We are a pipeline service company that builds its own field equipment. We need a free-running eddy current inspection pig for screening 4 inch steel lines, which our crews can launch and recover without a winch or a tether.

1. Pipe: 114.3 mm outside, 102.3 mm bore. It carries water or light refined products at 5 to 40 °C and up to 40 bar.
2. The flow drives the tool. It must pass bends with a centre-line radius of three bores, equal tees without guide bars, and round restrictions down to 94 mm.
3. In straight pipe it reads the wall along evenly spread tracks, no more than 60 mm apart from centre to centre round the bore. Every reading is stored with its clock position.
4. It logs for 20 hours on one charge.
5. If the tool snags, our crews raise the pressure behind it to at most 5 bar above that in front. It must not come apart.
6. Our launch traps take 650 mm of tool. One person lifts it in, so it may weigh 6 kg at most.
7. We pull it out of the receiving trap by its front end, with a shackle that has a 6 mm pin.
8. What rubs on the pipe wears out. One fitter must be able to replace it with hand tools.
9. We need 20 tools a year, at no more than 10,000 euros each for parts and labour.
10. Our own general machine shop will make it. The budget covers no more than two moulds or dies for the whole tool, and one fitter does all the assembly.

# The design

**What the pipe dictates**

The bore has an area of 8,219 mm², so each bar across the tool pushes with 822 N. The 5 bar snag gives 4.1 kN, which sizes everything between the cups and the sensors. The 3-bore bend limits how long any rigid piece can be. The tee limits how close together the seals can stand, and the 94 mm restriction sets the sensors' travel.

**Two bodies instead of one**

A single rigid body would need no joints. But a 70 mm cylinder longer than about 296 mm jams in a bend of 307 mm radius: 2·√(358² − 326²). The drive module is 179 mm over its caps, and the sensor carrier with its nose and tail is about as long. Together they are too long, so the drive module tows the carrier on a link.

With its cups centred in that bend, the drive module's cap rim still clears the outer wall by about 4 mm.

**Cups that bridge a tee**

Two rubber cups seal the drive module. Their lands are 122 mm apart from face to face, against a branch opening of 102.3 mm, so one always seals. With less than 102.3 mm between them, the tool could stall in a tee. At 105 mm they are 2.6% over the bore. Each web is moulded 11.2 mm thick and clamped to 10 mm. Steel sleeves on the screws set that squeeze, whatever the fitter's torque.

**A link that bends but does not twist**

Ball joints would be simpler, but they let the carrier roll against the drive module. That loses the clock position and twists the cable. Cardan joints pass roll on, and a dowel at each end of the link fixes both modules to it.

With both modules centred, the 3-bore bend asks about 31° of the front joint. I allow 35°, because the pull draws the carrier inward. The front and rear joints swing 55°. A third joint divides the link, 80 mm behind the front one, and reaches 52° in yaw; a taut link hardly uses it.

All three joints use the same design of bronze ring and pins. Two pins carry the pull across each axis, 2,055 N each:
- Yaw journal, 4.95 mm: 107 MPa in shear.
- Ring bearing: 2,055 / (4.95 × 2.75) = 151 MPa.
- Pitch pin, 5.2 mm at its thread relief: 2,055 N at 3.3 mm bends it to about 490 MPa.
- Front stud, 9 mm with a 3.5 mm bore: at 35° the side share is 4,110·sin 35° = 2,357 N, 14.2 mm from the root fillet. That bends it to 479 MPa, and the pull adds 62 MPa.

The towing pieces are therefore of 420 stainless, bought hardened and tempered to a yield of at least 700 MPa. 316 would yield. The price is that 420 can rust, so the link must be rinsed and dried after a run.

**Six probes that also carry the hull**

Six tracks lie 321 / 6 = 54 mm apart at the wall. Five would lie 64 mm apart and miss the target. I put the probes in two rows of three, 74 mm apart. A single ring would support the hull in one plane only, and its tail would droop.

A hinged arm for each probe needs pins and a spring that grit can jam. A closed loop of TPU, 3 mm thick, is spring and guide in one piece. The probe faces stand at 55 mm radius when free and come in 5.7 mm in the bore. A 94 mm restriction asks 10.0 mm in all. The stop is at 12.5 mm, or 11.5 mm when wall drag has carried the probe back over its rear clamp bar.

The loops alone bear the carrier, so its hull is aluminium: about 0.4 kg, where steel would weigh 1.2 kg.

Each probe has a PPS body with 50° ramps at both ends, which turn it in at the edge of a branch. A flat zirconia tile takes the wear. It is a plain bought tile, which suits the cost aim better than one ground to the bore's curve, but it leaves the coil centres about 2.5 mm from the wall.

**Keeping 40 bar out**

The 316 body tube is 50 mm outside and 40 mm inside; 40 bar puts 22 MPa of hoop stress in it. The drive module's two caps, the carrier's nose and the tail cover are plugs with two O-rings each, which the line's pressure pushes home. The link is flooded, so its joints need no seals. FKM rings suit both water and fuel. The bought connectors that face the line are rated at 100 bar. Relief valves in the nose hood and tail cover open outward at 1 bar, so trapped gas pushes the tail cover with 53 N at most; its screws are to be slackened evenly.

**Wiring through moving joints**

A 2 mm bus cable runs through the centre of all three joints. Each stud opens in a trumpet of 14 mm radius, and the cable lies in a bow in each half of the link, from which the joints draw. Each probe's lead follows the rear bend of its loop and enters the hull through a potted penetrator.

The battery, the logger and its inertial sensor ride in the drive module. The acquisition board sits in the carrier and reads each probe through a port of its own. Two 18650 cells hold 7.2 V × 3.5 Ah = 25 Wh.

**Twenty a year from bar stock**

At this volume castings would not repay their tooling. Metal pieces are turned and milled from bar, with drill jigs for the cross holes. The probe lids and the electronics tray are laser-cut and bent. The battery cradles, socket post and board sled are printed in PA12. Only the cups and the loops need moulds, which uses up the allowance of two. One joint design serves three places, so its jigs and settings are shared.

**Building and opening it**

The fitter pots the probes first. The link is built from the carrier's nose forward, with the cable threaded through each piece as it is added. The probes go on to the carrier, their leads are held taut out of its tail, and the nose slides in with the board sled. The six plugs are then mated in the open tail. Battery and logger are built up on the rear cap and slide into the tube. The two modules join with two screws, which also mates the bus.

A screwed hood with a 7 mm eye covers the charging and arming socket at the nose.

**Check against the brief**

- Fluid, temperature and 40 bar: the tube wall's 22 MPa is far below 316's yield of about 205 MPa; seals and potting to be pressure tested, cups and loops to be soaked in fuel. Fuel vapour makes the traps hazardous areas: before release you must name the zone, and the tool's explosion protection has to be assessed for it.
- Bends: met by geometry, with 35° asked and at least 52° available. In bends tighter than about 4.5 bores I estimate that an outer front probe can lift off the wall, so readings there are unreliable.
- Elbows of 1.5 bores: not passed. With both modules centred they would ask about 59° of the front joint, past its stop, and the drive module's cap rim would strike the wall.
- Tees: met for the drive, with 122 mm between lands against an opening of 102.3 mm. That the probes pass is not shown yet; they are to be tested across an open branch.
- Restriction to 94 mm: met for the probes, with 10.0 of 11.5 mm used. The hull's weight can take up the rest, so the lowest probe may ride on its stop there. The pressure that the cups need there is to be tested.
- Tracks: met at 54 mm, against 60 mm. One run still sees less than half the wall, since six boards 25.6 mm wide cover 154 of 321 mm.
- Clock position: met in level pipe by the inertial sensor and a link that passes roll on. In a vertical riser gravity gives no reference, so the logger carries the roll on by gyroscope from the last level stretch. There it is to be tested, and the test has to show how far that drifts. There is no odometer; distance along the line has to be worked out from flow and time.
- Logging: 25 Wh / 1.1 W = 23 hours with new, warm cells. Twenty hours take 22 Wh, so cold and age may cost 12% at most; what the pack gives at 5 °C, and when it must be renewed, is to be measured.
- Snag at 5 bar: missed if one probe alone is caught. The net section of its loop is (24 − 2 × 4.8) × 3 = 43 mm², so 4,110 N would put 95 MPa on it. I estimate that it tears at about 2 bar, which frees the tool but leaves the probe in the line. Before release each probe needs a steel tie to the hull that leaves it its full stroke; the tie, its fixings and the probe body must hold 4,110 N. The model does not yet have these ties. A pull test is to prove the tie, and also the link, which then takes the full load whether a probe or the hull is caught. Two places in the link are tight. In a vertical bend each of the tow bracket's two M4 screws sees about 4.9 kN, or 560 MPa, so they are of class A4-100, which yields at 800 MPa. The links' collars have only 1.5 mm of metal between pin thread and rim: 2,055 / (2 × 1.5 × 3.4) = 201 MPa in shear, where the steel bears about 400 MPa.
- Length: met, 579 of 650 mm over the tail's screw heads.
- Mass: 5 kg estimated, of 6 kg allowed; met if the first tool confirms it.
- Shackle: met with the 7 mm eye.
- Wear parts: met with hand tools, but slowly. New cups mean opening the sealed caps, and a new probe comes with its lead and means drawing out the nose and sled.
- Moulds: met, two.
- One fitter: the assembly order suits one, but he needs a clamp that holds the leads taut while the sled goes in, and the hours for 20 tools a year have to be worked out.
- 10,000 euros: not costed. Parts and labour must be priced before release. Bar stock, shared joint parts, a printed sled and cradles, and flat bought tiles serve it.

design.py (build123d, millimetres) builds the pieces and their assembly, and ends with product, the parts list, where each made piece names the folder of its shop programs. Its other words: bodies: what moves as one, the first standing still; joins: how the copies of a body hold; joints: a tree, each at 0 in the pose drawn; stops: copies that meet at the end of a range; cables: drawn only; order: each copy with the way it comes from, and how far; show: about six seconds of the product at work; yearly: how many are made in a year; spec: the ratings, loads, sizes and flows of such a product. Part 1 of 2:

FILE: design.py
"""Eddy current inspection pig for 4 inch lines: a drive module on two cups tows a carrier with six sprung probes.
x runs from nose to tail; angles round the axis count from the top toward -y."""

from math import acos, asin, atan, ceil, cos, degrees, hypot, pi, radians, sin, sqrt, tan

from build123d import *


PIPE_BORE = 102.3
SNAG_BAR = 5  # the most that is put across the cups to free a snagged carrier

# Screws and holes
PITCH = {2.5: 0.45, 3: 0.5, 4: 0.7, 5: 0.8}
CLEAR = {2.2: 2.5, 3: 3.4, 4: 4.5}
SUNK_HEAD = {3: 6.8, 4: 9.1}  # countersinks for ISO 10642
GRIP, TAP_LEAD = 5, 3  # thread that a screw engages; pitches that the tap goes past its tip
POINT = 140  # drill point
EDGE = 0.5  # chamfer
PILOT_HOLE, PILOT_DEPTH = 1.7, 6  # for 2.2 tapping screws in PA12
DOWEL, DOWEL_IN, DOWEL_DRILL, DOWEL_TIGHT, DOWEL_FREE = (3, 8), 5, 2.8, 2.98, 3.2  # ISO 2338 m6; one clocks each module to the link

# Seals: ISO 3601 glands for a 2 mm cord in H8 bores
CORD, GLAND_DEEP, GLAND_WIDE, SEAL_PLAY = 2, 1.6, 2.65, 0.05
PLUG_LONG, GLANDS = 13, (3, 7.5)  # each gland's distance from the seat
LEAD_IN = (1.5, 0.5)  # long, deep
SEAL_LAND, PAST_LAND = 15, 0.1  # the finished length of a seal's bore; beyond it the bore is so much smaller a side

# Drive module
BODY_X = -255.5
TUBE_D, TUBE_LONG, TUBE_FILLET = 50, 95, 8
FLANGE_D, FLANGE_THICK = 70, 12
BODY_BORE, SPIGOT_D = 40, 48
BOLT_CIRCLE, BOLTS, JACKS = 61, (30, 90, 150, 210, 270, 330), (0, 180)
CUP_D, CUP_SMALL_D, CUP_LONG, CUP_LAND, CUP_MOUTH = 105, 95, 32, 7, 86
CUP_FLOOR_D, CUP_BORE, CUP_HOLE, WEB, WEB_SQUEEZE = 76, 47, 6.8, 10, 1.2  # the cup is stretched over spigot and sleeves
SLEEVE_D, RING_THICK, CAP_GAP = 7, 12, 0.3
CAP_THICK, RECESS_D, RECESS_DEEP = 8, 35, 9
BULKHEAD_SEAT, BULKHEAD_SCREWS, BULKHEAD_FLANGE, BULKHEAD_GLAND = 14, 25, 3, 5
CAP_GRIP = 6.1  # the most that a cap screw enters, at the limits of its length and of the stack
CAP_DOWEL = (22, 6)
FLANGE_END = TUBE_LONG / 2 + FLANGE_THICK
CAP_SEAT = FLANGE_END + WEB + RING_THICK
BODY_END = CAP_SEAT - CAP_GAP
CAP_FACE = CAP_SEAT + CAP_THICK
CAP_INSIDE = CAP_SEAT - PLUG_LONG

# Nose hood: it covers the service socket, and carries the tow eye and the battery's relief valve
HOOD_D, HOOD_LONG, HOOD_EDGE, HOOD_BORE, HOOD_ROOF = 32, 17, 2, 17.5, 13.5
HOOD_SEAL_D, HOOD_LAND, HOOD_THREAD, HOOD_PITCH, HOOD_RELIEF, HOOD_IN = 26, 7.7, 24, 1.5, (2.5, 21.7), 19
TAB_D, TAB_THICK, TAB_END, EYE_D, EYE_X = 18, 8, 32, 7, 25
VALVE_THREAD, VALVE_PITCH, VALVE_IN, VALVE_X, VALVE_SEAT_D, VALVE_SEAT_R = 8, 1, 6, 8, 13, 14.5
VALVE_HEAD, VALVE_CORD, VALVE_GLAND_D, VALVE_GLAND_DEEP = (12, 4), 1, 10.7, 0.75
# The service socket stands on a post of the tray, with its face level with the nose cap's
SOCKET_THREAD, SOCKET_PITCH, SOCKET_LONG, SOCKET_FLATS, SOCKET_FLANGE, SOCKET_MOUTH = 8, 0.5, 9, 10, 2, (5.5, 5)
LATCH_D, LATCH_LONG, LATCH_DEEP, ARMING_GRIP = 6.2, 1, 4.5, [(11, 0, 3), (9, 3, 10), (11, 10, 12.5)]  # the plug's latch lies in a groove of the socket
POST_D, POST_WALL, POST_X, POST_FOOT, POST_PLAY = 16, 3, -61, (12, 24, 8), 0.3
SOCKET_X = SOCKET_LONG - CAP_FACE

# Battery, tray and logger
PACK = (68, 37.2, 19.2)  # two 18650 cells side by side
PAD, PAD_THICK, PAD_FITTED, PACK_PLAY = (36, 18), 4, 2.7, 0.25
CRADLE_D, CRADLE_FLATS, CRADLE_WALL, CRADLE_SKIRT, CRADLE_SCREWS = 39.4, 22, 5.4, 11.5, 19
PACK_LEAD_Y, PACK_LEAD_HOLE = 6, 7.5  # the battery's plug passes the holes
TRAY_SHEET, TRAY_WIDE, TRAY_BEND, TRAY_FOOT_TOP, TRAY_SCREWS, TRAY_SCREW_Z, TRAY_NOTCH = 1.9, 28, 2, 4, 20, -1, 7
LOGGER, BOARD_THICK = (98, 28), 1.6
CRADLE_FLOOR = PACK[0] / 2 + PAD_FITTED
CRADLE_SCREW_X = CRADLE_FLOOR + CRADLE_WALL / 2
TRAY_LONG = CAP_INSIDE - POST_X + POST_FOOT[0] / 2
# Plugs: size, then where the mouth lies on the board (x, y, side, turn)
GH3, GH4, GH6, SH4 = (7, 4.1, 4.25), (8.25, 4.1, 4.25), (10.75, 4.1, 4.25), (6, 4.25, 2.9)
PLUG_OUT = 3.2  # how far a mated plug stands out of its socket
BATTERY_SOCKET, SERVICE_SOCKET, BUS_SOCKET = (-48, PACK_LEAD_Y, 1, 0), (-48, -4.5, 1, 0), (48, 0, 1, 180)

# Link: three cardan joints of one size. A joint's centre lies on its yaw axis.
FRONT_X, LINK_LONG, WAIST_LONG, PIN_IN = -129.5, 61, 19, 4.5
SHANK_D, COLLAR_D, COLLAR_LONG, COLLAR_FILLET, COLLAR_RIM = 24, 30, 12.5, 2, 0.3
WAIST_D, WAIST_FILLET = 11.5, 3
WAIST_FROM = 14.6  # nearer the joint's centre the waist is as thin as the other studs, to pass the ring
SWING = 55  # of a joint: a taut link asks 52 in a bend with a radius of two bores
PITCH_AHEAD = 3.5  # the pitch axis lies nearer the collar's mouth, so that the stud swings past the yaw pins
HEAD_D, HEAD_FILLET, STUD_D, STUD_FILLET, STUD_BORE = 14.8, 1, 9, 2, 3.5
FLARE_R, FLARE_LONG, FLARE_ANGLE, FLARE_RIM = 14, 3.7, 30, 0.8  # the cable bends in a trumpet
# A pocket is bored, then widened with a ball mill; its wall stays thick where the yaw pins stand
POCKET, POCKET_CORNER, POCKET_DEEP, POCKET_FILLET = (26.4, 21.6), 9, 14.4, 6.35
POCKET_BORE, POCKET_BORE_DEEP, LINK_BORE = 21.8, 12.8, 18  # the cable's slack lies in the link's bore
MOUTH_HIGH, MOUTH_CORNER, MOUTH_LONG = 22.2, 9, 1.5
GIMBAL, GIMBAL_BORE, GIMBAL_FLOOR = (26.2, 21.3), 15, 2.8  # across, high; the head's room ends so far behind the yaw axis
STUD_SLOT, CABLE_SLOT, CABLE_SLOT_FLOOR = 9.525, 10.6, 2.3
PITCH_BEARING, YAW_BEARING, JOURNAL_PLAY = 6.5, 5, 0.05
# All pins are screwed in until a cone seats: a pitch pin into the stud's head, a yaw pin into the collar. Spans are radii
PIVOT_THREAD, PIVOT_PITCH, PIVOT_RELIEF, PIVOT_KEY = 6, 0.5, (0.8, 5.2), (3, 2.5)
PITCH_SPAN, PITCH_SEAT = (2.6, 10.6), 6.4
YAW_SPAN, YAW_SHOULDER, YAW_SEAT, YAW_HEAD_D = (7.6, 14.8), 10.8, 14.2, 7
DRAIN_D = 4
BUS_D, BUS_BOW = 2, 7.5  # the bus cable with its braid, and how far it bows out in each link
EAR_WIDE, EAR_THICK, EAR_CORNER, HUB_D, HUB_ROOT_D, HUB_FILLET, HUB_ROUND = 24, 5, 6, 25.5, 28, 4, 0.8
# The bus plug is fast in the tow bracket, and mates as the bracket is put on
BRACKET_PILOT, PLUG_ROOM_D, BUS_PLUG_D, BUS_PLUG_LONG, BUS_PLUG_FLAT, SET_SCREW_AT = 1.5, 12, 11.8, 20, (5.5, 6), 11.5
BUS_PLUG_GAP = 0.4  # to the connector's flange, so that the bracket seats on the cap alone
NECK_X = FRONT_X + LINK_LONG + WAIST_LONG
REAR_X = NECK_X + LINK_LONG - 2 * PIN_IN
BRACKET_BACK = FRONT_X - BODY_X - CAP_FACE
# At SWING in yaw the mouth of a pocket lies on the stud, and in pitch the collar's rim on the face that the stud stands on.
MOUTH_R = round((STUD_D / 2 + PIN_IN * sin(radians(SWING))) / cos(radians(SWING)), 2)
STUD_ROOT = round(PITCH_AHEAD + (PIN_IN - PITCH_AHEAD - COLLAR_RIM) * cos(radians(SWING)) + COLLAR_D / 2 * sin(radians(SWING)), 1)
# The neck joint ends in pitch where the stud lies in the end of the ring's slot, and in yaw where the mouth lies on the waist's shoulder.
NECK_YAW = round(45 + degrees(asin((WAIST_FROM - WAIST_D / 2) / sqrt(2) / hypot(MOUTH_R, PIN_IN)) - atan(PIN_IN / MOUTH_R)), 1)

# Carrier and tail
HEX, CARRIER_X, CARRIER_LONG = 42, 24, 150
CARRIER_BORE = 26
NOSE_CIRCLE, NOSE_SCREWS = 37, (36, 84, 156, 204, 276, 324)  # the heads pass the link's collar, the threads miss those of the clamp bars
NOSE_DOWEL_CIRCLE, NOSE_DOWEL = 34.6, 60
COUNTERBORE_D, NOSE_COUNTERBORE, TAIL_COUNTERBORE = 6, 3.2, 8
# The bus penetrator has the valves' thread and seal: its length in the nose, flange, hexagon and the boot on its cable
FEED_IN, FEED_TAP, FEED_FLANGE, FEED_HEX, FEED_BOOT = 8, 9.5, (12, 2), (8, 4), (6, 4)
TAIL_D, TAIL_LONG, COVER_D, COVER_THICK, COVER_EDGE = 49, 19, 48, 5, 1
COVER_CIRCLE, COVER_SCREWS, COVER_RECESS_D, COVER_RECESS = 40, (0, 90, 180, 270), 24, 6
TAIL_CIRCLE, TAIL_SCREWS, TAIL_PILOT_D, TAIL_PILOT = 39, (30, 150, 210, 330), 29, 2
FACE_CORD, FACE_GLAND_D, FACE_GLAND_DEEP = 1.5, 33, 1.15
COVER_JACK = 5  # two of the cover's screw holes are tapped, to jack it out
NOSE_THICK = CARRIER_X - REAR_X - STUD_ROOT
TAIL_X = CARRIER_X + CARRIER_LONG
COVER_X = TAIL_X + TAIL_LONG
FLATS = (0, 60, 120, 180, 240, 300)

# Loops and probes; a probe's z = 0 is the underside of its wings
ROW_X, ROW_PITCH = 55, 74
LOOP_LONG, LOOP_HIGH, LOOP_WIDE, LOOP_WALL = 88, 28, 24, 3
LOOP_HOLE_D, LOOP_HOLE_X = 6, 27
LEAD_EYE, LEAD_SLOT, LEAD_SLOT_LONG, DRIVER_HOLE = 6, 2.4, 15, 3.5  # a driver reaches each clamp screw through the top run
LOOP_CLAMPED, LOOP_SLEEVE_D, LOOP_SLEEVE_HOLE = 2.7, 5, 4.8  # bars and lids seat on sleeves, which the loop grips
BAR, BAR_PITCH, BAR_SCREWS = (10, 24, 4), 50, 13  # two countersunk screws in each bar
PROBE, PROBE_SKIRT, PROBE_SCREWS, PROBE_COUNTERBORE = (53, 30, 6), (29, 11.7), (40, 16), (6.2, 2.8)
PROBE_RAMP, PROBE_TOE, PROBE_ROUND, PROBE_CORNER, PROBE_EDGE = 50, 0.3, 5, 3, 1.5  # the ramps turn a sprung-out probe in at the edge of a branch
PROBE_CHANNEL, CHANNEL_LEAD_IN = 24.6, 1.2  # the skirts straddle loop and bars
WEAR_PLATE, WEAR_PLAY = (30, 1), 0.1  # black ceramic, flush with the face and as wide
COIL_ROOM, COIL_ROOM_CORNER, POTTING_KEY = (24, 26), 3.3, (28, 20, 2)  # the two rooms cross, and lock the resin in
COIL_BOARD_SIZE, COIL_BOARD, COIL_CENTRE, COIL_TANK = (23.6, 25.6), 0.8, (4.5, 5.3), 8.8  # a coil's capacitor lies so far from its middle
COIL_CONVERTER, COIL_CLOCK, COIL_BUFFERS = (7.6, -8.3), (9.2, -2.1), [(9.2, -4.9), (7.3, -2.1), (-5.6, 9.1)]  # places on the coil board
CONVERTER_ROOM, CLOCK_ROOM, CHIP_ROOM = (4.1, 4.9, 1), (2, 2.4, 1), (1.6, 1.6, 0.6)
LEAD_D, LEAD_BEND, LEAD_Z = 1.6, 5.2, -6.2
CORES_D, CORES_BEND, CORES_BOW = 1.2, 3.8, 1.5  # a cable's four cores without their jacket
LID_SHEET, LID_BEND, LID_PLAY, LID_LONG = 1.21, 1.21, 0.3, 48
LID_DEEP = 8.6  # between the skirts, so that a trailing probe keeps its stroke over the rear bar
LID_NOTCH, LID_SCALLOP, LID_SEAM, LID_SEAM_Y = (11, 3), (10.5, 13), 25.5, -3
ENTRY_D, ENTRY_DEEP, ENTRY_MOUTH, ENTRY_HOLE = 7, 7, 8, 6  # a lead's penetrator sits on the shoulder, under the loop; its tail's plug passes the hole
# The rear bar keeps the penetrator in without bearing on it; its toe stands in a channel of the sled. Diameters and heights above the flat
PENETRATOR_HEAD, PENETRATOR_TOE, PENETRATOR_GLAND = (5.8, 2.4), (4.6, -9.3), (-5.9, -3.9)
PENETRATOR_CUP, PENETRATOR_BORE, RESIN_END = (4.2, -2.8), 3, -5.5
NOTCH_WIDE, NOTCH_ENDS = 2.381, (-7.3, 0.3)  # the cores leave the toe, and the lead the head, toward the tail
GUARD, GUARD_X, GUARD_BASE, GUARD_GAP, GUARD_FILLET = (24.5, 16, 11.5), 144.5, 5, (14, 18.5), 2.5
GUARD_HOLE, GUARD_HOLE_Z, GUARD_COUNTERBORE, SCREW_SUNK = 3, 8.5, 10, 1
LOOP_STRAIGHT = LOOP_LONG - LOOP_HIGH
WING_R = HEX / 2 + LOOP_HIGH
PROBE_SCREW_SEAT = PROBE[2] - PROBE_COUNTERBORE[1]
STROKE = round(LOOP_HIGH - LOOP_CLAMPED - BAR[2] + PROBE_SCREW_SEAT - 12, 2)  # until the probe's screws stand on the bars
PRELOAD = round(WING_R + PROBE[2] - sqrt(PIPE_BORE**2 - (PROBE[1] - 2 * PROBE_EDGE) ** 2) / 2, 1)
STATIONS = [(angle, ROW_X + ROW_PITCH * row) for row in (0, 1) for angle in FLATS[row::2]]
AXIS_Z = WING_R + PROBE[2]

# Sled and acquisition board, from the inner face of the carrier's nose
SLED_D, SLED_BORE, SLED_LONG, SLED_FOOT, SLED_RAIL = 25.4, 19.6, 134, 3, 6.6
SLED_TUBE, SLED_FORK = (36, 122), 15  # the closed part; behind it the sled is forked round the board's head
SLED_CIRCLE, SLED_SCREWS, SLED_DRIVER, SLED_PLAY = 18, (30, 210), 4.4, 0.25
CHANNEL_WIDE, CHANNEL_FLOOR, CHANNEL_MOUTH = 6, 10.8, (5, 10)  # one for each probe's cores; the mouth's length and width
ACQUISITION, ACQUISITION_HEAD, ACQUISITION_SCREWS, BOSS_D, BOSS_HIGH = (110, 22), (10, 24), (-51, 15.8), 5, 5.5
SOCKETS_APART, SOCKETS_X = 7.9, ACQUISITION[0] / 2 - 1
SLED_X = CARRIER_X + PLUG_LONG
ACQUISITION_X = SLED_X + SLED_TUBE[1] + SLED_PLAY + ACQUISITION_HEAD[0] - ACQUISITION[0] / 2
CARRIER_SOCKET = (-SOCKETS_X, 0, 1, 0)
# The probes' sockets look out of the carrier's open tail; each lies one place further round than its probe, which gives the cores a wide turn.
PROBE_SOCKETS = [(SOCKETS_X, place * SOCKETS_APART, side, 180) for place, side in ((-1, 1), (0, -1), (1, 1), (-1, -1), (1, -1), (0, 1))]


def contour(corners, closed=True):
    """Steps (point, centre, sense) through corners (x, y). A third number rounds that corner; a line has no centre."""
    steps = []
    for k, (x, y, *radius) in enumerate(corners):
        if not radius or not closed and k in (0, len(corners) - 1):
            steps.append(((x, y), None, 0))
            continue
        here = Vector(x, y)
        back, on = ((Vector(*corners[i % len(corners)][:2]) - here).normalized() for i in (k - 1, k + 1))
        half = acos(back.dot(on)) / 2
        start, end = (here + way * (radius[0] / tan(half)) for way in (back, on))
        centre = here + (back + on).normalized() * (radius[0] / sin(half))
        steps += [((start.X, start.Y), None, 0), ((end.X, end.Y), (centre.X, centre.Y), 1 if on.cross(back).Z > 0 else -1)]
    return [s for k, s in enumerate(steps) if not k or (Vector(*s[0]) - Vector(*steps[k - 1][0])).length > 1e-5]


def outline(corners, plane=Plane.XY):
    """A sketch of the closed contour."""
    steps = contour(corners)
    with BuildSketch(plane) as sketch:
        with BuildLine():
            for (start, _, _), (end, centre, sense) in zip(steps, steps[1:] + steps[:1]):
                if centre:
                    RadiusArc(start, end, -sense * hypot(end[0] - centre[0], end[1] - centre[1]))
                else:
                    Line(start, end)
        make_face()
    return sketch.sketch


def section(outside, inside=None):
    """The half section of a turned piece; both lists hold (x, radius) and run toward +x."""
    return outline(outside + (inside or [(outside[0][0], 0), (outside[-1][0], 0)])[::-1])


def flipped(corners, about=0):
    return [(2 * about - x, *rest) for x, *rest in corners[::-1]]


def shifted(corners, by):
    return [(x + by, *rest) for x, *rest in corners]


def band(x0, x1, d, edge0=EDGE, edge1=EDGE):
    """A diameter from x0 to x1 with chamfered ends; negative chamfers open a bore."""
    start = [(x0, d / 2 - edge0), (x0 + abs(edge0), d / 2)] if edge0 else [(x0, d / 2)]
    return start + ([(x1 - abs(edge1), d / 2), (x1, d / 2 - edge1)] if edge1 else [(x1, d / 2)])


def ring_of(circle, angles):
    """Places (y, z) on a bolt circle."""
    return [(-circle / 2 * sin(radians(a)), circle / 2 * cos(radians(a))) for a in angles]


def grid(x, y):
    return [(i * x / 2, j * y / 2) for i in (-1, 1) for j in (-1, 1)]


def facing(x, way, places):
    """Places (y, z) on the end face at x that looks along way (1 or -1)."""
    return [Pos(x, y, z) * Rot(0, 90 * way, 0) for y, z in places]


def thread_depths(d, grip=GRIP, lead=TAP_LEAD):
    """How deep the tap and the drill go for a screw that engages grip."""
    tap = ceil(10 * (grip + lead * PITCH[d])) / 10
    return tap, ceil(10 * (tap + 1.6 * PITCH[d])) / 10


def drill_point(d):
    return d / 2 / tan(radians(POINT / 2))


def blind_thread(d, grip=GRIP, lead=TAP_LEAD):
    """The room of a blind tapped hole, below z = 0."""
    (tap, drill), core = thread_depths(d, grip, lead), d - PITCH[d]
    with BuildPart() as hole:
        revolve(outline([(0, 0), (d / 2, 0), (d / 2, -tap), (core / 2, -tap), (core / 2, -drill), (0, -drill - drill_point(core))], Plane.XZ), Axis.Z)
    return hole.part


def dowel_seat():
    """The room of a blind reamed hole with its lead-in, below z = 0."""
    r, core, drill = DOWEL_TIGHT / 2, DOWEL_DRILL / 2, DOWEL_IN + 0.6
    with BuildPart() as hole:
        revolve(outline([(0, 0), (r + 0.3, 0), (r, -0.3), (r, -DOWEL_IN), (core, -DOWEL_IN), (core, -drill), (0, -drill - drill_point(DOWEL_DRILL))], Plane.XZ), Axis.Z)
    return hole.part


def plug_outside(bore, seat=0):
    """The sealing plug of a closure, from its tip to the seat."""
    r, tip = (bore - SEAL_PLAY) / 2, seat - PLUG_LONG
    return [(tip, r - LEAD_IN[1]), (tip + LEAD_IN[0], r), (seat, r)]


def glands(bore, seat=0, places=GLANDS):
    """The sketch of a plug's O-ring grooves."""
    with BuildSketch() as sketch:
        with Locations([(seat - at, bore / 2 - GLAND_DEEP) for at in places]):
            Rectangle(GLAND_WIDE, GLAND_DEEP, align=(Align.MAX, Align.MIN))
    return sketch.sketch


def seal_mouth(x, d):
    """The lead-in of a seal's bore that opens toward +x."""
    return [(x - LEAD_IN[0], d / 2), (x, d / 2 + LEAD_IN[1])]


def seal_land(x, d):
    return [(x - SEAL_LAND - 1, d / 2 - PAST_LAND), (x - SEAL_LAND, d / 2), *seal_mouth(x, d)]


# Drive module

BODY_LAND = seal_land(BODY_END, BODY_BORE)
BODY_HALF = [(TUBE_LONG / 2, TUBE_D / 2, TUBE_FILLET), *band(TUBE_LONG / 2, FLANGE_END, FLANGE_D), *band(FLANGE_END, BODY_END, SPIGOT_D, 0, 1)]


def make_body_tube():
    with BuildPart() as body:
        revolve(section(flipped(BODY_HALF) + BODY_HALF, flipped(BODY_LAND) + BODY_LAND), Axis.X)
        for way in (1, -1):
            with Locations(facing(way * FLANGE_END, way, ring_of(BOLT_CIRCLE, BOLTS))):
                add(blind_thread(4, CAP_GRIP), mode=Mode.SUBTRACT)
    return body.part


CUP_OUTSIDE = [(0, CUP_SMALL_D / 2, 1), (CUP_LONG - CUP_LAND, CUP_D / 2), (CUP_LONG, CUP_D / 2 - 0.1)]
CUP_INSIDE = [(0, CUP_BORE / 2), (WEB + WEB_SQUEEZE, CUP_BORE / 2), (WEB + WEB_SQUEEZE, CUP_FLOOR_D / 2, 2), (CUP_LONG, CUP_MOUTH / 2)]


def make_drive_cup():
    with BuildPart() as cup:
        revolve(section(CUP_OUTSIDE, CUP_INSIDE), Axis.X)
        with Locations(facing(0, -1, ring_of(BOLT_CIRCLE, BOLTS))):
            Hole(CUP_HOLE / 2)
    return cup.part


SLEEVE_OUTSIDE = band(0, WEB, SLEEVE_D, 0.3, 0.3)


def make_crush_sleeve():
    with BuildPart() as sleeve:
        revolve(section(SLEEVE_OUTSIDE, band(0, WEB, CLEAR[4], 0, 0)), Axis.X)
    return sleeve.part


RING_OUTSIDE, RING_INSIDE = band(0, RING_THICK, FLANGE_D), band(0, RING_THICK, SPIGOT_D + 0.2, -EDGE, -EDGE)


def make_clamp_ring():
    with BuildPart() as ring:
        revolve(section(RING_OUTSIDE, RING_INSIDE), Axis.X)
        with Locations(facing(RING_THICK, 1, ring_of(BOLT_CIRCLE, BOLTS))):
            Hole(CLEAR[4] / 2)
    return ring.part


CAP_OUTSIDE = plug_outside(BODY_BORE) + band(0, CAP_THICK, FLANGE_D)
NOSE_CAP_INSIDE = band(-PLUG_LONG, 0, HOOD_THREAD, 0, 0) + [(0, HOOD_SEAL_D / 2), *seal_mouth(CAP_THICK, HOOD_SEAL_D)]
RECESS_FLOOR = CAP_THICK - RECESS_DEEP
REAR_CAP_INSIDE = band(-PLUG_LONG, RECESS_FLOOR, BULKHEAD_SEAT, -EDGE, -EDGE) + band(RECESS_FLOOR, CAP_THICK, RECESS_D, 0, -EDGE)
TRAY_FOOT_HOLES = [(side * TRAY_SCREWS / 2, TRAY_SCREW_Z) for side in (-1, 1)]
TRAY_GRIP = 8 - TRAY_SHEET


def cap_blank(inside):
    """What both caps share: two glands, six screw holes and two jacking threads."""
    with BuildPart() as cap:
        revolve(section(CAP_OUTSIDE, inside), Axis.X)
        revolve(glands(BODY_BORE), Axis.X, mode=Mode.SUBTRACT)
        with Locations(facing(CAP_THICK, 1, ring_of(BOLT_CIRCLE, BOLTS))):
            Hole(CLEAR[4] / 2)
        with Locations(facing(CAP_THICK, 1, ring_of(BOLT_CIRCLE, JACKS))):
            Hole(4 / 2)
    return cap.part


def make_nose_cap():
    return cap_blank(NOSE_CAP_INSIDE)


HOOD_PLUG = band(-HOOD_IN, -HOOD_LAND, HOOD_THREAD, 1, 0) + band(-HOOD_LAND, 0, HOOD_SEAL_D - SEAL_PLAY, EDGE, 0)
HOOD_HEAD = band(0, HOOD_LONG, HOOD_D, EDGE, HOOD_EDGE) + band(HOOD_LONG, TAB_END, TAB_D, 0, HOOD_EDGE)
HOOD_INSIDE = band(-HOOD_IN, HOOD_ROOF, HOOD_BORE, -1, 0) + [(HOOD_ROOF, 0), (TAB_END, 0)]
HOOD_UNDERCUT = (-HOOD_LAND - HOOD_RELIEF[0], -HOOD_LAND)
VALVE_SEAT = Pos(VALVE_X, -VALVE_SEAT_R, 0) * Rot(90, 0, 0)


def make_nose_hood():
    """Its shoulder is x = 0. The O-ring leaves its bore while the thread still holds; a bar through the eye turns it."""
    with BuildPart() as hood:
        revolve(section(HOOD_PLUG + HOOD_HEAD, HOOD_INSIDE), Axis.X)
        revolve(glands(HOOD_SEAL_D, 0, GLANDS[:1]), Axis.X, mode=Mode.SUBTRACT)
        revolve(section(band(*HOOD_UNDERCUT, HOOD_D, 0, 0), band(*HOOD_UNDERCUT, HOOD_RELIEF[1], 0, 0)), Axis.X, mode=Mode.SUBTRACT)
        with BuildSketch(Plane.YZ.offset(HOOD_LONG)):
            Circle(HOOD_D / 2)
            Rectangle(TAB_THICK, HOOD_D, mode=Mode.SUBTRACT)
        extrude(amount=TAB_END, mode=Mode.SUBTRACT)
        with Locations([Rot(turn, 0, 0) * Pos(EYE_X, 0, TAB_THICK / 2) for turn in (90, -90)]):
            CounterSinkHole(EYE_D / 2, EYE_D / 2 + EDGE, TAB_THICK, 90)
        with Locations(VALVE_SEAT):
            Cylinder(VALVE_SEAT_D / 2, HOOD_D / 2, align=(Align.CENTER, Align.CENTER, Align.MIN), mode=Mode.SUBTRACT)
            Hole(VALVE_THREAD / 2, VALVE_SEAT_R)
    return hood.part


def make_rear_cap():
    with BuildPart() as cap:
        add(cap_blank(REAR_CAP_INSIDE))
        with Locations(facing(CAP_THICK, 1, [CAP_DOWEL])):
            add(dowel_seat(), mode=Mode.SUBTRACT)
        with Locations(facing(RECESS_FLOOR, 1, ring_of(BULKHEAD_SCREWS, JACKS))):
            add(blind_thread(4), mode=Mode.SUBTRACT)
        with Locations(facing(-PLUG_LONG, -1, TRAY_FOOT_HOLES)):
            add(blind_thread(3, TRAY_GRIP), mode=Mode.SUBTRACT)
    return cap.part


CRADLE_HOLES = grid(2 * CRADLE_SCREW_X, CRADLE_SCREWS)
POST_HOLES = [(POST_X, side * CRADLE_SCREWS / 2) for side in (-1, 1)]


def make_electronics_tray():
    """An angle whose foot stands on the rear cap; x = 0 is the middle of the battery."""
    top, under, front = -CRADLE_FLATS / 2, -CRADLE_FLATS / 2 - TRAY_SHEET, CAP_INSIDE - TRAY_LONG
    with BuildPart() as tray:
        side = [(front, under), (CAP_INSIDE, under, TRAY_BEND + TRAY_SHEET), (CAP_INSIDE, TRAY_FOOT_TOP), (CAP_INSIDE - TRAY_SHEET, TRAY_FOOT_TOP),
                (CAP_INSIDE - TRAY_SHEET, top, TRAY_BEND), (front, top)]
        extrude(outline(side, Plane.XZ), TRAY_WIDE / 2, both=True)
        with Locations([(x, y, top) for x, y in CRADLE_HOLES + POST_HOLES]):
            Hole(CLEAR[2.2] / 2)
        with BuildSketch(Plane.YZ.offset(CAP_INSIDE)):
            with Locations(TRAY_FOOT_HOLES):
                Circle(CLEAR[3] / 2)
            with Locations((0, TRAY_FOOT_TOP)):
                SlotCenterToCenter(2 * TRAY_FOOT_TOP, TRAY_NOTCH, rotation=90)
        extrude(amount=-TRAY_SHEET, mode=Mode.SUBTRACT)
    return tray.part


def make_battery_cradle():
    """A cup for one end of the battery; its floor is x = 0."""
    with BuildPart() as cradle:
        with BuildSketch(Plane.YZ.offset(-CRADLE_SKIRT)):
            Circle(CRADLE_D / 2)
            Rectangle(CRADLE_D + 2, CRADLE_FLATS, mode=Mode.INTERSECT)
        extrude(amount=CRADLE_SKIRT + CRADLE_WALL)
        with BuildSketch(Plane.YZ):
            SlotOverall(PACK[1] + 2 * PACK_PLAY, PACK[2] + 2 * PACK_PLAY)
        extrude(amount=-CRADLE_SKIRT, mode=Mode.SUBTRACT)
        with Locations(facing(CRADLE_WALL, 1, [(y, 0) for y in (-PACK_LEAD_Y, PACK_LEAD_Y)])):
            Hole(PACK_LEAD_HOLE / 2)
        for turn in (0, 180):
            with Locations([Rot(turn, 0, 0) * Pos(CRADLE_WALL / 2, side * CRADLE_SCREWS / 2, CRADLE_FLATS / 2) for side in (-1, 1)]):
                Hole(PILOT_HOLE / 2, PILOT_DEPTH)
    return cradle.part


def make_socket_post():
    """A barrel on a foot; its hexagon bore keeps the socket from turning. x = 0 is the middle of the battery."""
    front, under = SOCKET_X - POST_WALL, -CRADLE_FLATS / 2
    with BuildPart() as post:
        revolve(section(band(front, POST_X, POST_D, EDGE, 0), band(front, POST_X, SOCKET_THREAD + POST_PLAY, 0, 0)), Axis.X)
        with Locations((POST_X, 0, under)):
            Box(*POST_FOOT, align=(Align.CENTER, Align.CENTER, Align.MIN))
        with BuildSketch(Plane.YZ.offset(SOCKET_X)):
            RegularPolygon((SOCKET_FLATS + POST_PLAY) / 2, 6, major_radius=False)
        extrude(amount=-SOCKET_X, mode=Mode.SUBTRACT)
        with Locations([Pos(x, y, under) * Rot(180, 0, 0) for x, y in POST_HOLES]):
            Hole(PILOT_HOLE / 2, PILOT_DEPTH)
    return post.part


def make_battery_pad():
    with BuildPart() as pad:
        with BuildSketch():
            SlotOverall(*PAD)
            with GridLocations(2 * PACK_LEAD_Y, 0, 2, 1):
                Circle(PACK_LEAD_HOLE / 2, mode=Mode.SUBTRACT)
        extrude(amount=PAD_THICK)
    return pad.part


def circuit_board(size, corner, thick, holes=()):
    with BuildPart() as board:
        with BuildSketch():
            RectangleRounded(*size, corner)
            if holes:
                with Locations(holes):
                    Circle(CLEAR[2.2] / 2, mode=Mode.SUBTRACT)
        extrude(amount=thick)
    return board.part


def make_logger_board():
    return circuit_board(LOGGER, 1, BOARD_THICK, CRADLE_HOLES)


# Link; the origin of each stud is the centre of its joint

HEAD_RIM = HEAD_D / sqrt(8)  # the head is a ball that ends where its slope is 45 degrees
HEAD_END = HEAD_RIM - PITCH_AHEAD
HEAD_NECK = (STUD_D / 2 - 2 * HEAD_RIM - PITCH_AHEAD, STUD_D / 2, HEAD_FILLET)
HEAD = [HEAD_NECK, (-PITCH_AHEAD, 2 * HEAD_RIM, HEAD_D / 2), (HEAD_END, HEAD_RIM)]
SHORT_STUD = [(-STUD_ROOT, STUD_D / 2, STUD_FILLET)]
STUD_FLARE = [(HEAD_END - FLARE_LONG, STUD_BORE / 2, FLARE_R), (HEAD_END, STUD_BORE / 2 + FLARE_LONG * tan(radians(FLARE_ANGLE)), FLARE_RIM)]
OUT, STANDING = Rot(0, 90, 0), Rot(0, -90, 0)
LEVEL, UPRIGHT = Pos(-PITCH_AHEAD, 0, 0) * Rot(90, 0, 0), Pos(0, 0, 0)  # the two pin axes of a joint
PITCH_COUNTERSINK, YAW_COUNTERSINK = PIVOT_THREAD + HEAD_D - 2 * PITCH_SEAT, PIVOT_THREAD + COLLAR_D - 2 * YAW_SEAT


def pin_threads(seat, across):
    """The room of a tapped hole along z through a round of diameter across, countersunk from both ends down to seat."""
    half = [(seat, PIVOT_THREAD / 2), (across / 2 + EDGE, PIVOT_THREAD / 2 + across / 2 + EDGE - seat)]
    with BuildPart() as hole:
        revolve(section(flipped(half) + half), Axis.X)
    return STANDING * hole.part


def pitch_threads():
    return pin_threads(PITCH_SEAT, HEAD_D)


def yaw_threads():
    return pin_threads(YAW_SEAT, COLLAR_D)


def pivot_pin(outside, undercut):
    """A pin along x, with a relief behind its thread and a key socket in its outer end."""
    with BuildPart() as pin:
        revolve(section(outside), Axis.X)
        revolve(section(band(*undercut, YAW_HEAD_D, 0, 0), band(*undercut, PIVOT_RELIEF[1], 0, 0)), Axis.X, mode=Mode.SUBTRACT)
        with BuildSketch(Plane.YZ.offset(outside[-1][0])):
            RegularPolygon(PIVOT_KEY[0] / 2, 6, major_radius=False)
        extrude(amount=-PIVOT_KEY[1], mode=Mode.SUBTRACT)
    return pin.part


PITCH_JOURNAL, YAW_JOURNAL = PITCH_BEARING - JOURNAL_PLAY, YAW_BEARING - JOURNAL_PLAY
PITCH_UNDERCUT, YAW_UNDERCUT = ((seat - PIVOT_RELIEF[0], seat) for seat in (PITCH_SEAT, YAW_SEAT))
PITCH_PIN_OUTSIDE = band(PITCH_SPAN[0], PITCH_SEAT, PIVOT_THREAD, 0.4, 0) + band(PITCH_SEAT + (PITCH_JOURNAL - PIVOT_THREAD) / 2, PITCH_SPAN[1], PITCH_JOURNAL, 0, 0.3)
YAW_PIN_OUTSIDE = [*band(YAW_SPAN[0], YAW_SHOULDER, YAW_JOURNAL, 0.3, 0), *band(YAW_SHOULDER + (PIVOT_THREAD - YAW_JOURNAL) / 2, YAW_SEAT, PIVOT_THREAD, 0, 0),
                   *band(YAW_SEAT + (YAW_HEAD_D - PIVOT_THREAD) / 2, YAW_SPAN[1], YAW_HEAD_D, 0, 0)]


def make_pitch_pin():
    return pivot_pin(PITCH_PIN_OUTSIDE, PITCH_UNDERCUT)


def make_yaw_pin():
    return pivot_pin(YAW_PIN_OUTSIDE, YAW_UNDERCUT)


EAR_FACE = EAR_THICK - BRACKET_BACK
BRACKET_END = -BRACKET_BACK - BRACKET_PILOT
BRACKET_BACK_OUTSIDE = band(BRACKET_END, -BRACKET_BACK, RECESS_D - 0.1, EDGE, 0) + band(-BRACKET_BACK, EAR_FACE, FLANGE_D, 0, 0)
BRACKET_HUB = [(EAR_FACE, HUB_ROOT_D / 2, HUB_FILLET), (-STUD_ROOT, HUB_D / 2, HUB_ROUND)]
BUS_PLUG_X = BULKHEAD_FLANGE + BUS_PLUG_GAP - RECESS_DEEP - BRACKET_BACK
PLUG_ROOM_END, SET_SCREW_X = BUS_PLUG_X + BUS_PLUG_LONG, BUS_PLUG_X + SET_SCREW_AT
BRACKET_INSIDE = [*band(BRACKET_END, PLUG_ROOM_END, PLUG_ROOM_D, -EDGE, 0), (PLUG_ROOM_END, STUD_BORE / 2), *STUD_FLARE]
EAR_END = sqrt(FLANGE_D**2 - (EAR_WIDE - 2 * EAR_CORNER) ** 2) / 2
EARS = [(i * EAR_END, j * EAR_WIDE / 2, EAR_CORNER) for i, j in ((1, 1), (1, -1), (-1, -1), (-1, 1))]
EAR_BOLTS, EAR_DOWEL_DEEP = (90, 270), DOWEL[1] - DOWEL_IN + 0.5


def make_tow_bracket():
    with BuildPart() as bracket:
        revolve(section(BRACKET_BACK_OUTSIDE + BRACKET_HUB + SHORT_STUD + HEAD, BRACKET_INSIDE), Axis.X)
        extrude(outline(EARS, Plane.YZ), BRACKET_BACK + BRACKET_PILOT, both=True, mode=Mode.INTERSECT)
        with Locations(facing(EAR_FACE, 1, ring_of(BOLT_CIRCLE, EAR_BOLTS))):
            Hole(CLEAR[4] / 2)
        with Locations(facing(-BRACKET_BACK, -1, [CAP_DOWEL])):
            Hole(DOWEL_FREE / 2, EAR_DOWEL_DEEP)
        with Locations((SET_SCREW_X, 0, -EAR_WIDE / 2)):
            Hole(3 / 2, EAR_WIDE / 2)
        with Locations(LEVEL):
            add(pitch_threads(), mode=Mode.SUBTRACT)
    return bracket.part


GIMBAL_HALF = [(GIMBAL[1] / 2, GIMBAL[0] / 2, POCKET_CORNER), (GIMBAL[1] / 2, 0)]


def make_gimbal_ring():
    """Turned about its yaw axis, x. The stud comes from +z and swings in one slot; the cable leaves through the other."""
    with BuildPart() as ring:
        revolve(outline(flipped(GIMBAL_HALF) + GIMBAL_HALF), Axis.X)
        with Locations((0, 0, -GIMBAL_FLOOR)):
            Cylinder(GIMBAL_BORE / 2, GIMBAL[0], align=(Align.CENTER, Align.CENTER, Align.MIN), mode=Mode.SUBTRACT)
        for side in (1, -1):
            with BuildSketch(Plane(Pos(0, 0, PITCH_AHEAD) * Rot(0, side * SWING, 0))):
                with Locations((-side * STUD_SLOT / 2, 0)):
                    SlotCenterToCenter(STUD_SLOT, STUD_SLOT)
            extrude(amount=GIMBAL[0], mode=Mode.SUBTRACT)
        with Locations((0, 0, -CABLE_SLOT_FLOOR)):
            Box(CABLE_SLOT, 2 * GIMBAL[0], GIMBAL[0], align=(Align.CENTER, Align.CENTER, Align.MAX), mode=Mode.SUBTRACT)
        with Locations(Pos(0, 0, PITCH_AHEAD) * Rot(90, 0, 0)):
            Hole(PITCH_BEARING / 2)
        with Locations(Rot(0, 90, 0)):
            Hole(YAW_BEARING / 2)
    return ring.part


LINK_END = LINK_LONG / 2
LINK_HALF = [(LINK_END - COLLAR_LONG, SHANK_D / 2, COLLAR_FILLET), *band(LINK_END - COLLAR_LONG, LINK_END, COLLAR_D, EDGE, COLLAR_RIM)]
JOINT_BORE = [(LINK_END - POCKET_BORE_DEEP - (POCKET_BORE - LINK_BORE) / 2, LINK_BORE / 2), *band(LINK_END - POCKET_BORE_DEEP, LINK_END, POCKET_BORE, 0, 0)]
LINK_PINS = (PIN_IN - LINK_END, LINK_END - PIN_IN)
NECK_ROOT = PIN_IN + WAIST_LONG
NECK_AT, LINK_BORE_END = LINK_END + NECK_ROOT, LINK_PINS[1] + DRAIN_D / 2 + 0.5
NECK_STUD = [(-NECK_ROOT, WAIST_D / 2, WAIST_FILLET), (-WAIST_FROM, WAIST_D / 2), ((WAIST_D - STUD_D) / 2 - WAIST_FROM, STUD_D / 2, HEAD_FILLET)]
NECK_INSIDE = [(LINK_BORE_END, LINK_BORE / 2), (LINK_BORE_END + drill_point(LINK_BORE - STUD_BORE), STUD_BORE / 2), *shifted(STUD_FLARE, NECK_AT)]


def joint_pocket():
    """The room that is milled in a link's +x end for the gimbal ring, with its mouth and the yaw pins' threads."""
    with BuildPart() as pocket:
        with BuildSketch(Plane.YZ.offset(LINK_END)):
            RectangleRounded(*POCKET, POCKET_CORNER)
        extrude(amount=-POCKET_DEEP)
        fillet(pocket.edges().group_by(Axis.X)[0], POCKET_FILLET)
        with BuildSketch(Plane.YZ.offset(LINK_END)):
            RectangleRounded(2 * MOUTH_R, MOUTH_HIGH, MOUTH_CORNER)
        extrude(amount=-MOUTH_LONG, taper=45)
        with Locations((LINK_PINS[1], 0, 0)):
            add(yaw_threads())
    return pocket.part


def make_front_link():
    """A pocket in front and the neck's stud behind; the holes in the rear collar drain the bore."""
    with BuildPart() as link:
        revolve(section(flipped(LINK_HALF) + LINK_HALF + shifted(NECK_STUD + HEAD, NECK_AT), flipped(JOINT_BORE) + NECK_INSIDE), Axis.X)
        with Locations(Rot(0, 0, 180)):
            add(joint_pocket(), mode=Mode.SUBTRACT)
        with Locations((LINK_PINS[1], 0, 0)):
            Hole(DRAIN_D / 2)
        with Locations(Pos(NECK_AT, 0, 0) * LEVEL):
            add(pitch_threads(), mode=Mode.SUBTRACT)
    return link.part


def make_rear_link():
    with BuildPart() as link:
        revolve(section(flipped(LINK_HALF) + LINK_HALF, flipped(JOINT_BORE) + JOINT_BORE), Axis.X)
        with Locations([Rot(0, 0, turn) for turn in (0, 180)]):
            add(joint_pocket(), mode=Mode.SUBTRACT)
    return link.part


# Carrier

HEX_CORNERS = HEX / cos(radians(30))
NOSE_SEAT = REAR_X - CARRIER_X
NOSE_FACE = NOSE_SEAT + NOSE_THICK
NOSE_END = NOSE_SEAT - PLUG_LONG
NOSE_CORNERS = [(NOSE_FACE - 1.5, HEX_CORNERS / 2 + 0.3), (NOSE_FACE, HEX / 2 + 0.8)]
CARRIER_NOSE_INSIDE = [*band(NOSE_END, NOSE_END + FEED_TAP, VALVE_THREAD, 0, 0), *band(NOSE_END + FEED_TAP, NOSE_SEAT, VALVE_THREAD - VALVE_PITCH, 0, 0),
                       (NOSE_SEAT + drill_point(VALVE_THREAD - VALVE_PITCH - STUD_BORE), STUD_BORE / 2), *STUD_FLARE]
SLED_THREADS = ring_of(SLED_CIRCLE, [-angle for angle in SLED_SCREWS])


def hexagon(x):
    with BuildSketch(Plane.YZ.offset(x)) as sketch:
        RegularPolygon(HEX / 2, 6, major_radius=False)
    return sketch.sketch


def make_carrier_nose():
    outside = plug_outside(CARRIER_BORE, NOSE_SEAT) + [(NOSE_SEAT, NOSE_CORNERS[0][1])] + NOSE_CORNERS + SHORT_STUD + HEAD
    with BuildPart() as nose:
        revolve(section(outside, CARRIER_NOSE_INSIDE), Axis.X)
        extrude(hexagon(NOSE_END), HEAD_D - NOSE_END, mode=Mode.INTERSECT)
        revolve(glands(CARRIER_BORE, NOSE_SEAT), Axis.X, mode=Mode.SUBTRACT)
        with Locations(facing(NOSE_FACE, 1, ring_of(NOSE_CIRCLE, NOSE_SCREWS))):
            CounterBoreHole(CLEAR[3] / 2, COUNTERBORE_D / 2, NOSE_COUNTERBORE, NOSE_THICK)
        with Locations(facing(NOSE_FACE, 1, ring_of(NOSE_DOWEL_CIRCLE, [-NOSE_DOWEL]))):
            Hole(DOWEL_FREE / 2, NOSE_THICK)
        with Locations(facing(NOSE_END, -1, SLED_THREADS)):
            add(blind_thread(3), mode=Mode.SUBTRACT)
        with Locations(LEVEL):
            add(pitch_threads(), mode=Mode.SUBTRACT)
    return nose.part


def on_flat(angle, x, y=0, r=HEX / 2):
    return Rot(angle, 0, 0) * Pos(x, y, r)


BAR_HOLES = grid(BAR_PITCH, BAR_SCREWS)
GUARD_FLATS, GUARD_GRIP, GUARD_LEAD = FLATS[::2], 8 + SCREW_SUNK - GUARD_BASE, 2
NOSE_GRIP, BAR_GRIP = 8 - NOSE_THICK + NOSE_COUNTERBORE, 12 - BAR[2] - LOOP_CLAMPED
CARRIER_PILOT = band(CARRIER_LONG, CARRIER_LONG + TAIL_PILOT, TAIL_PILOT_D - 0.05, 0, 0.3)
CARRIER_INSIDE = flipped(seal_land(0, CARRIER_BORE)) + band(0, CARRIER_LONG + TAIL_PILOT, CARRIER_BORE - 2 * PAST_LAND, 0, -0.3)[1:]

def make_carrier():
    with BuildPart() as carrier:
        extrude(hexagon(0), CARRIER_LONG)
        revolve(section(CARRIER_PILOT), Axis.X)
        revolve(section(CARRIER_INSIDE), Axis.X, mode=Mode.SUBTRACT)
        with Locations([on_flat(angle, x - CARRIER_X + u, v) for angle, x in STATIONS for u, v in BAR_HOLES]):
            add(blind_thread(3, BAR_GRIP), mode=Mode.SUBTRACT)
        with Locations([on_flat(angle, x - CARRIER_X + BAR_PITCH / 2) for angle, x in STATIONS]):
            CounterBoreHole(ENTRY_HOLE / 2, ENTRY_D / 2, ENTRY_DEEP, HEX / 4)
            CounterSinkHole(ENTRY_D / 2, ENTRY_MOUTH / 2, ENTRY_DEEP, 60)
        with Locations([on_flat(angle, GUARD_X - CARRIER_X) for angle in GUARD_FLATS]):
            add(blind_thread(4, GUARD_GRIP, GUARD_LEAD), mode=Mode.SUBTRACT)
        with Locations(facing(0, -1, ring_of(NOSE_CIRCLE, NOSE_SCREWS))):
            add(blind_thread(3, NOSE_GRIP), mode=Mode.SUBTRACT)
        with Locations(facing(0, -1, ring_of(NOSE_DOWEL_CIRCLE, [NOSE_DOWEL]))):
            add(dowel_seat(), mode=Mode.SUBTRACT)
        with Locations(facing(CARRIER_LONG, 1, ring_of(TAIL_CIRCLE, TAIL_SCREWS))):
            add(blind_thread(3), mode=Mode.SUBTRACT)
    return carrier.part


COVER_GRIP = 12 - COVER_THICK
TAIL_OUTSIDE = band(0, TAIL_LONG, TAIL_D)
TAIL_SEATS = band(0, FACE_GLAND_DEEP, FACE_GLAND_D, 0, 0) + band(FACE_GLAND_DEEP, TAIL_PILOT + 0.3, TAIL_PILOT_D, -0.3, 0)
TAIL_BORE = band(TAIL_PILOT + 0.3, TAIL_LONG, CARRIER_BORE, -0.3, 0)[:2] + seal_mouth(TAIL_LONG, CARRIER_BORE)


def make_tail_housing():
    with BuildPart() as tail:
        revolve(section(TAIL_OUTSIDE, TAIL_SEATS + TAIL_BORE), Axis.X)
        with Locations(facing(TAIL_LONG, 1, ring_of(TAIL_CIRCLE, TAIL_SCREWS))):
            CounterBoreHole(CLEAR[3] / 2, COUNTERBORE_D / 2, TAIL_COUNTERBORE)
        with Locations(facing(TAIL_LONG, 1, ring_of(COVER_CIRCLE, COVER_SCREWS))):
            add(blind_thread(4, COVER_GRIP), mode=Mode.SUBTRACT)
    return tail.part


COVER_OUTSIDE = plug_outside(CARRIER_BORE) + band(0, COVER_THICK, COVER_D, EDGE, COVER_EDGE)
COVER_FLOOR = COVER_THICK - COVER_RECESS
COVER_HOLLOW = band(COVER_FLOOR, COVER_THICK, COVER_RECESS_D, 0, -0.3)


def make_tail_cover():
    with BuildPart() as cover:
        revolve(section(COVER_OUTSIDE, band(-PLUG_LONG, COVER_FLOOR, VALVE_THREAD, 0, 0) + COVER_HOLLOW), Axis.X)
        revolve(glands(CARRIER_BORE), Axis.X, mode=Mode.SUBTRACT)
        with Locations(facing(COVER_THICK, 1, ring_of(COVER_CIRCLE, COVER_SCREWS[1::2]))):
            Hole(CLEAR[4] / 2)
        with Locations(facing(COVER_THICK, 1, ring_of(COVER_CIRCLE, JACKS))):
            Hole(COVER_JACK / 2)
    return cover.part


SLED_HOLES = ring_of(SLED_CIRCLE, SLED_SCREWS)
ACQUISITION_HOLES = [(ACQUISITION_SCREWS[0], side * ACQUISITION_SCREWS[1] / 2) for side in (-1, 1)]
CHANNEL_SIDE = [(SLED_TUBE[0], CHANNEL_WIDE / 2), (SLED_LONG - CHANNEL_MOUTH[0], CHANNEL_WIDE / 2), (SLED_LONG, CHANNEL_MOUTH[1] / 2)]


def make_board_sled():
    """A tube round the board, joined by two rails to a foot at x = 0. Each channel holds one probe's cores against the carrier's bore,
    and rides on the toe of that probe's penetrator, which keeps the sled from turning as it goes in."""
    under, bosses = -BOARD_THICK / 2, [(ACQUISITION_X - SLED_X + x, y) for x, y in ACQUISITION_HOLES]
    with BuildPart() as sled:
        revolve(section(band(0, SLED_LONG, SLED_D, 0, EDGE), band(0, SLED_FOOT, FEED_FLANGE[0] + 2 * SLED_PLAY, 0, 0) + band(SLED_FOOT, SLED_LONG, SLED_BORE, 0, 0)), Axis.X)
        with BuildSketch(Plane.YZ.offset(SLED_FOOT)):
            Circle(SLED_D)
            Rectangle(2 * SLED_D, SLED_RAIL, mode=Mode.SUBTRACT)
        extrude(amount=SLED_TUBE[0] - SLED_FOOT, mode=Mode.SUBTRACT)
        for angle in FLATS:
            extrude(outline(CHANNEL_SIDE + [(x, -y) for x, y in CHANNEL_SIDE[::-1]], Plane(on_flat(angle, 0, 0, CHANNEL_FLOOR))), SLED_D, mode=Mode.SUBTRACT)
        with Locations((SLED_TUBE[1], 0, 0)):
            Box(SLED_LONG, 2 * SLED_D, SLED_FORK, align=(Align.MIN, Align.CENTER, Align.CENTER), mode=Mode.SUBTRACT)
        with BuildSketch(Plane.XY.offset(under)):
            with Locations(bosses):
                Circle(BOSS_D / 2)
        extrude(amount=-BOSS_HIGH)
        with BuildSketch(Plane.XY.offset(under)):
            with Locations((bosses[0][0], 0)):
                Rectangle(BOSS_D - 1, ACQUISITION[1])
        extrude(amount=-SLED_RAIL / 2 - under)
        with BuildSketch(Plane.YZ.offset(bosses[0][0] + BOSS_D / 2)):
            Rectangle(ACQUISITION[1] + 2 * SLED_PLAY, BOARD_THICK + 2 * SLED_PLAY)
            with Locations(SLED_HOLES):
                Circle(SLED_DRIVER / 2)
        extrude(amount=SLED_LONG, mode=Mode.SUBTRACT)
        with Locations((bosses[0][0], 0, under)):
            Box(3 * BOSS_D, ACQUISITION[1] + 2 * SLED_PLAY, SLED_RAIL, align=(Align.CENTER, Align.CENTER, Align.MIN), mode=Mode.SUBTRACT)
        with Locations([(x, y, under) for x, y in bosses]):
            Hole(PILOT_HOLE / 2, BOSS_HIGH)
        with Locations(facing(SLED_FOOT, 1, SLED_HOLES)):
            Hole(CLEAR[3] / 2, SLED_FOOT)
    return sled.part


ACQUISITION_SIDE = [(-ACQUISITION[0] / 2, ACQUISITION[1] / 2, 1), (ACQUISITION[0] / 2 - ACQUISITION_HEAD[0], ACQUISITION[1] / 2, 1),
                    (ACQUISITION[0] / 2 - ACQUISITION_HEAD[0] + 1, ACQUISITION_HEAD[1] / 2), (ACQUISITION[0] / 2, ACQUISITION_HEAD[1] / 2, 0.5)]
ACQUISITION_OUTLINE = ACQUISITION_SIDE + [(x, -y, *radius) for x, y, *radius in ACQUISITION_SIDE[::-1]]


def make_acquisition_board():
    """Its edges slide in the sled's slots; the head is wider, for three sockets on each face."""
    with BuildPart() as board:
        extrude(outline(ACQUISITION_OUTLINE), BOARD_THICK, dir=(0, 0, 1))
        with Locations([(x, y, BOARD_THICK) for x, y in ACQUISITION_HOLES]):
            Hole(CLEAR[2.2] / 2)
    return board.part


# Loops and probes

PROBE_HOLES = grid(*PROBE_SCREWS)


def loop_band():
    """The side view of a loop that stands on z = 0."""
    with BuildSketch(Plane.XZ) as sketch:
        with Locations((0, LOOP_HIGH / 2)):
            SlotOverall(LOOP_LONG, LOOP_HIGH)
            SlotOverall(LOOP_LONG - 2 * LOOP_WALL, LOOP_HIGH - 2 * LOOP_WALL, mode=Mode.SUBTRACT)
    return sketch.sketch


def loop_foot_holes():
    with BuildSketch() as sketch:
        with Locations(BAR_HOLES):
            Circle(LOOP_SLEEVE_HOLE / 2)
        with Locations((BAR_PITCH / 2, 0)):
            Circle(LEAD_EYE / 2)
        with Locations(((BAR_PITCH + LEAD_SLOT_LONG - LEAD_SLOT) / 2, 0)):
            SlotOverall(LEAD_SLOT_LONG, LEAD_SLOT)
    return sketch.sketch


def loop_top_holes():
    with BuildSketch(Plane.XY.offset(LOOP_HIGH)) as sketch:
        with Locations(PROBE_HOLES):
            Circle(LOOP_SLEEVE_HOLE / 2)
        with Locations((LOOP_HOLE_X, 0)):
            Circle(LOOP_HOLE_D / 2)
        with Locations(BAR_HOLES):
            Circle(DRIVER_HOLE / 2)
        Circle(LEAD_EYE / 2)
    return sketch.sketch


def make_loop_spring():
    with BuildPart() as loop:
        extrude(loop_band(), LOOP_WIDE / 2, both=True)
        extrude(loop_foot_holes(), LOOP_HIGH / 2, mode=Mode.SUBTRACT)
        extrude(loop_top_holes(), -2 * LOOP_WALL, mode=Mode.SUBTRACT)
    return loop.part


LOOP_SLEEVE_OUTSIDE = band(0, LOOP_CLAMPED, LOOP_SLEEVE_D, 0, 0)


def make_loop_sleeve():
    with BuildPart() as sleeve:
        revolve(section(LOOP_SLEEVE_OUTSIDE, band(0, LOOP_CLAMPED, CLEAR[3], 0, 0)), Axis.X)
    return sleeve.part


PENETRATOR_OUTSIDE = [*band(PENETRATOR_TOE[1], -ENTRY_DEEP, PENETRATOR_TOE[0], 0.2, 0), *band(-ENTRY_DEEP, 0, ENTRY_D - SEAL_PLAY, 0.3, 0),
                      *band(0, PENETRATOR_HEAD[1], PENETRATOR_HEAD[0], 0, 0)]
PENETRATOR_CUP_WALL = band(PENETRATOR_CUP[1], PENETRATOR_HEAD[1], PENETRATOR_CUP[0], 0, 0)
PENETRATOR_ROOT = ENTRY_D - 2 * FACE_GLAND_DEEP
NOTCH_CENTRES = (NOTCH_ENDS[0] - NOTCH_WIDE / 2, NOTCH_ENDS[1] + NOTCH_WIDE / 2)


def make_lead_penetrator():
    """x points out of the carrier, from its flat, and -z toward the tail. The line's pressure seats it, and the resin on the step in its bore."""
    with BuildPart() as penetrator:
        revolve(section(PENETRATOR_OUTSIDE, band(PENETRATOR_TOE[1], PENETRATOR_CUP[1], PENETRATOR_BORE, 0, 0) + PENETRATOR_CUP_WALL), Axis.X)
        revolve(section(band(*PENETRATOR_GLAND, ENTRY_D, 0, 0), band(*PENETRATOR_GLAND, PENETRATOR_ROOT, 0, 0)), Axis.X, mode=Mode.SUBTRACT)
        with BuildSketch():
            with Locations([(x + way * NOTCH_WIDE / 2, 0) for x, way in zip(NOTCH_CENTRES, (-1, 1))]):
                SlotCenterToCenter(NOTCH_WIDE, NOTCH_WIDE)
        extrude(amount=-ENTRY_D, mode=Mode.SUBTRACT)
    return penetrator.part


def make_clamp_bar():
    with BuildPart() as bar:
        Box(*BAR, align=(Align.CENTER, Align.CENTER, Align.MIN))
        chamfer(bar.edges().filter_by(Axis.Y).group_by(Axis.Z)[0], EDGE)
        with Locations((0, 0, BAR[2])), GridLocations(0, BAR_SCREWS, 1, 2):
            CounterSinkHole(CLEAR[3] / 2, SUNK_HEAD[3] / 2, counter_sink_angle=90)
    return bar.part


PLATE_SEAT = PROBE[2] - WEAR_PLATE[1]
RAMP_TOP = PROBE[0] / 2 - (PROBE[2] - PROBE_TOE) / tan(radians(PROBE_RAMP))
PROBE_END = [(RAMP_TOP, PROBE[2], PROBE_ROUND), (PROBE[0] / 2, PROBE_TOE), (PROBE[0] / 2, 0)]


def probe_face():
    """The plate's end view: its sides are bevelled."""
    with BuildSketch(Plane.YZ) as end:
        Rectangle(PROBE[1], 2 * PROBE[2])
        chamfer(end.vertices(), PROBE_EDGE)
    return end.sketch


def make_probe_body():
    """A plate that lies on the loop's top run, with a skirt on each side of it."""
    (long, wide, high), (skirt, deep), half = PROBE, PROBE_SKIRT, PROBE_CHANNEL / 2
    channel = [(half, 0), (half, CHANNEL_LEAD_IN - deep), (half + CHANNEL_LEAD_IN, -deep)]
    with BuildPart() as probe:
        extrude(outline(flipped(PROBE_END) + PROBE_END, Plane.XZ), wide / 2, both=True)
        with BuildSketch() as plan:
            Rectangle(long, wide)
            chamfer(plan.vertices(), PROBE_CORNER)
        extrude(amount=high, mode=Mode.INTERSECT)
        extrude(probe_face(), long, both=True, mode=Mode.INTERSECT)
        Box(skirt, wide, deep, align=(Align.CENTER, Align.CENTER, Align.MAX))
        chamfer(probe.edges().filter_by(Axis.Y).group_by(Axis.Z)[0], EDGE)
        extrude(outline(flipped(channel) + channel, Plane.YZ), skirt, both=True, mode=Mode.SUBTRACT)
        with Locations((0, 0, PLATE_SEAT)):
            Box(WEAR_PLATE[0] + WEAR_PLAY, wide, high, align=(Align.CENTER, Align.CENTER, Align.MIN), mode=Mode.SUBTRACT)
        add(resin_room(PLATE_SEAT), mode=Mode.SUBTRACT)
        with Locations([(x, y, high) for x, y in PROBE_HOLES]):
            CounterBoreHole(CLEAR[3] / 2, PROBE_COUNTERBORE[0] / 2, PROBE_COUNTERBORE[1], high)
    return probe.part
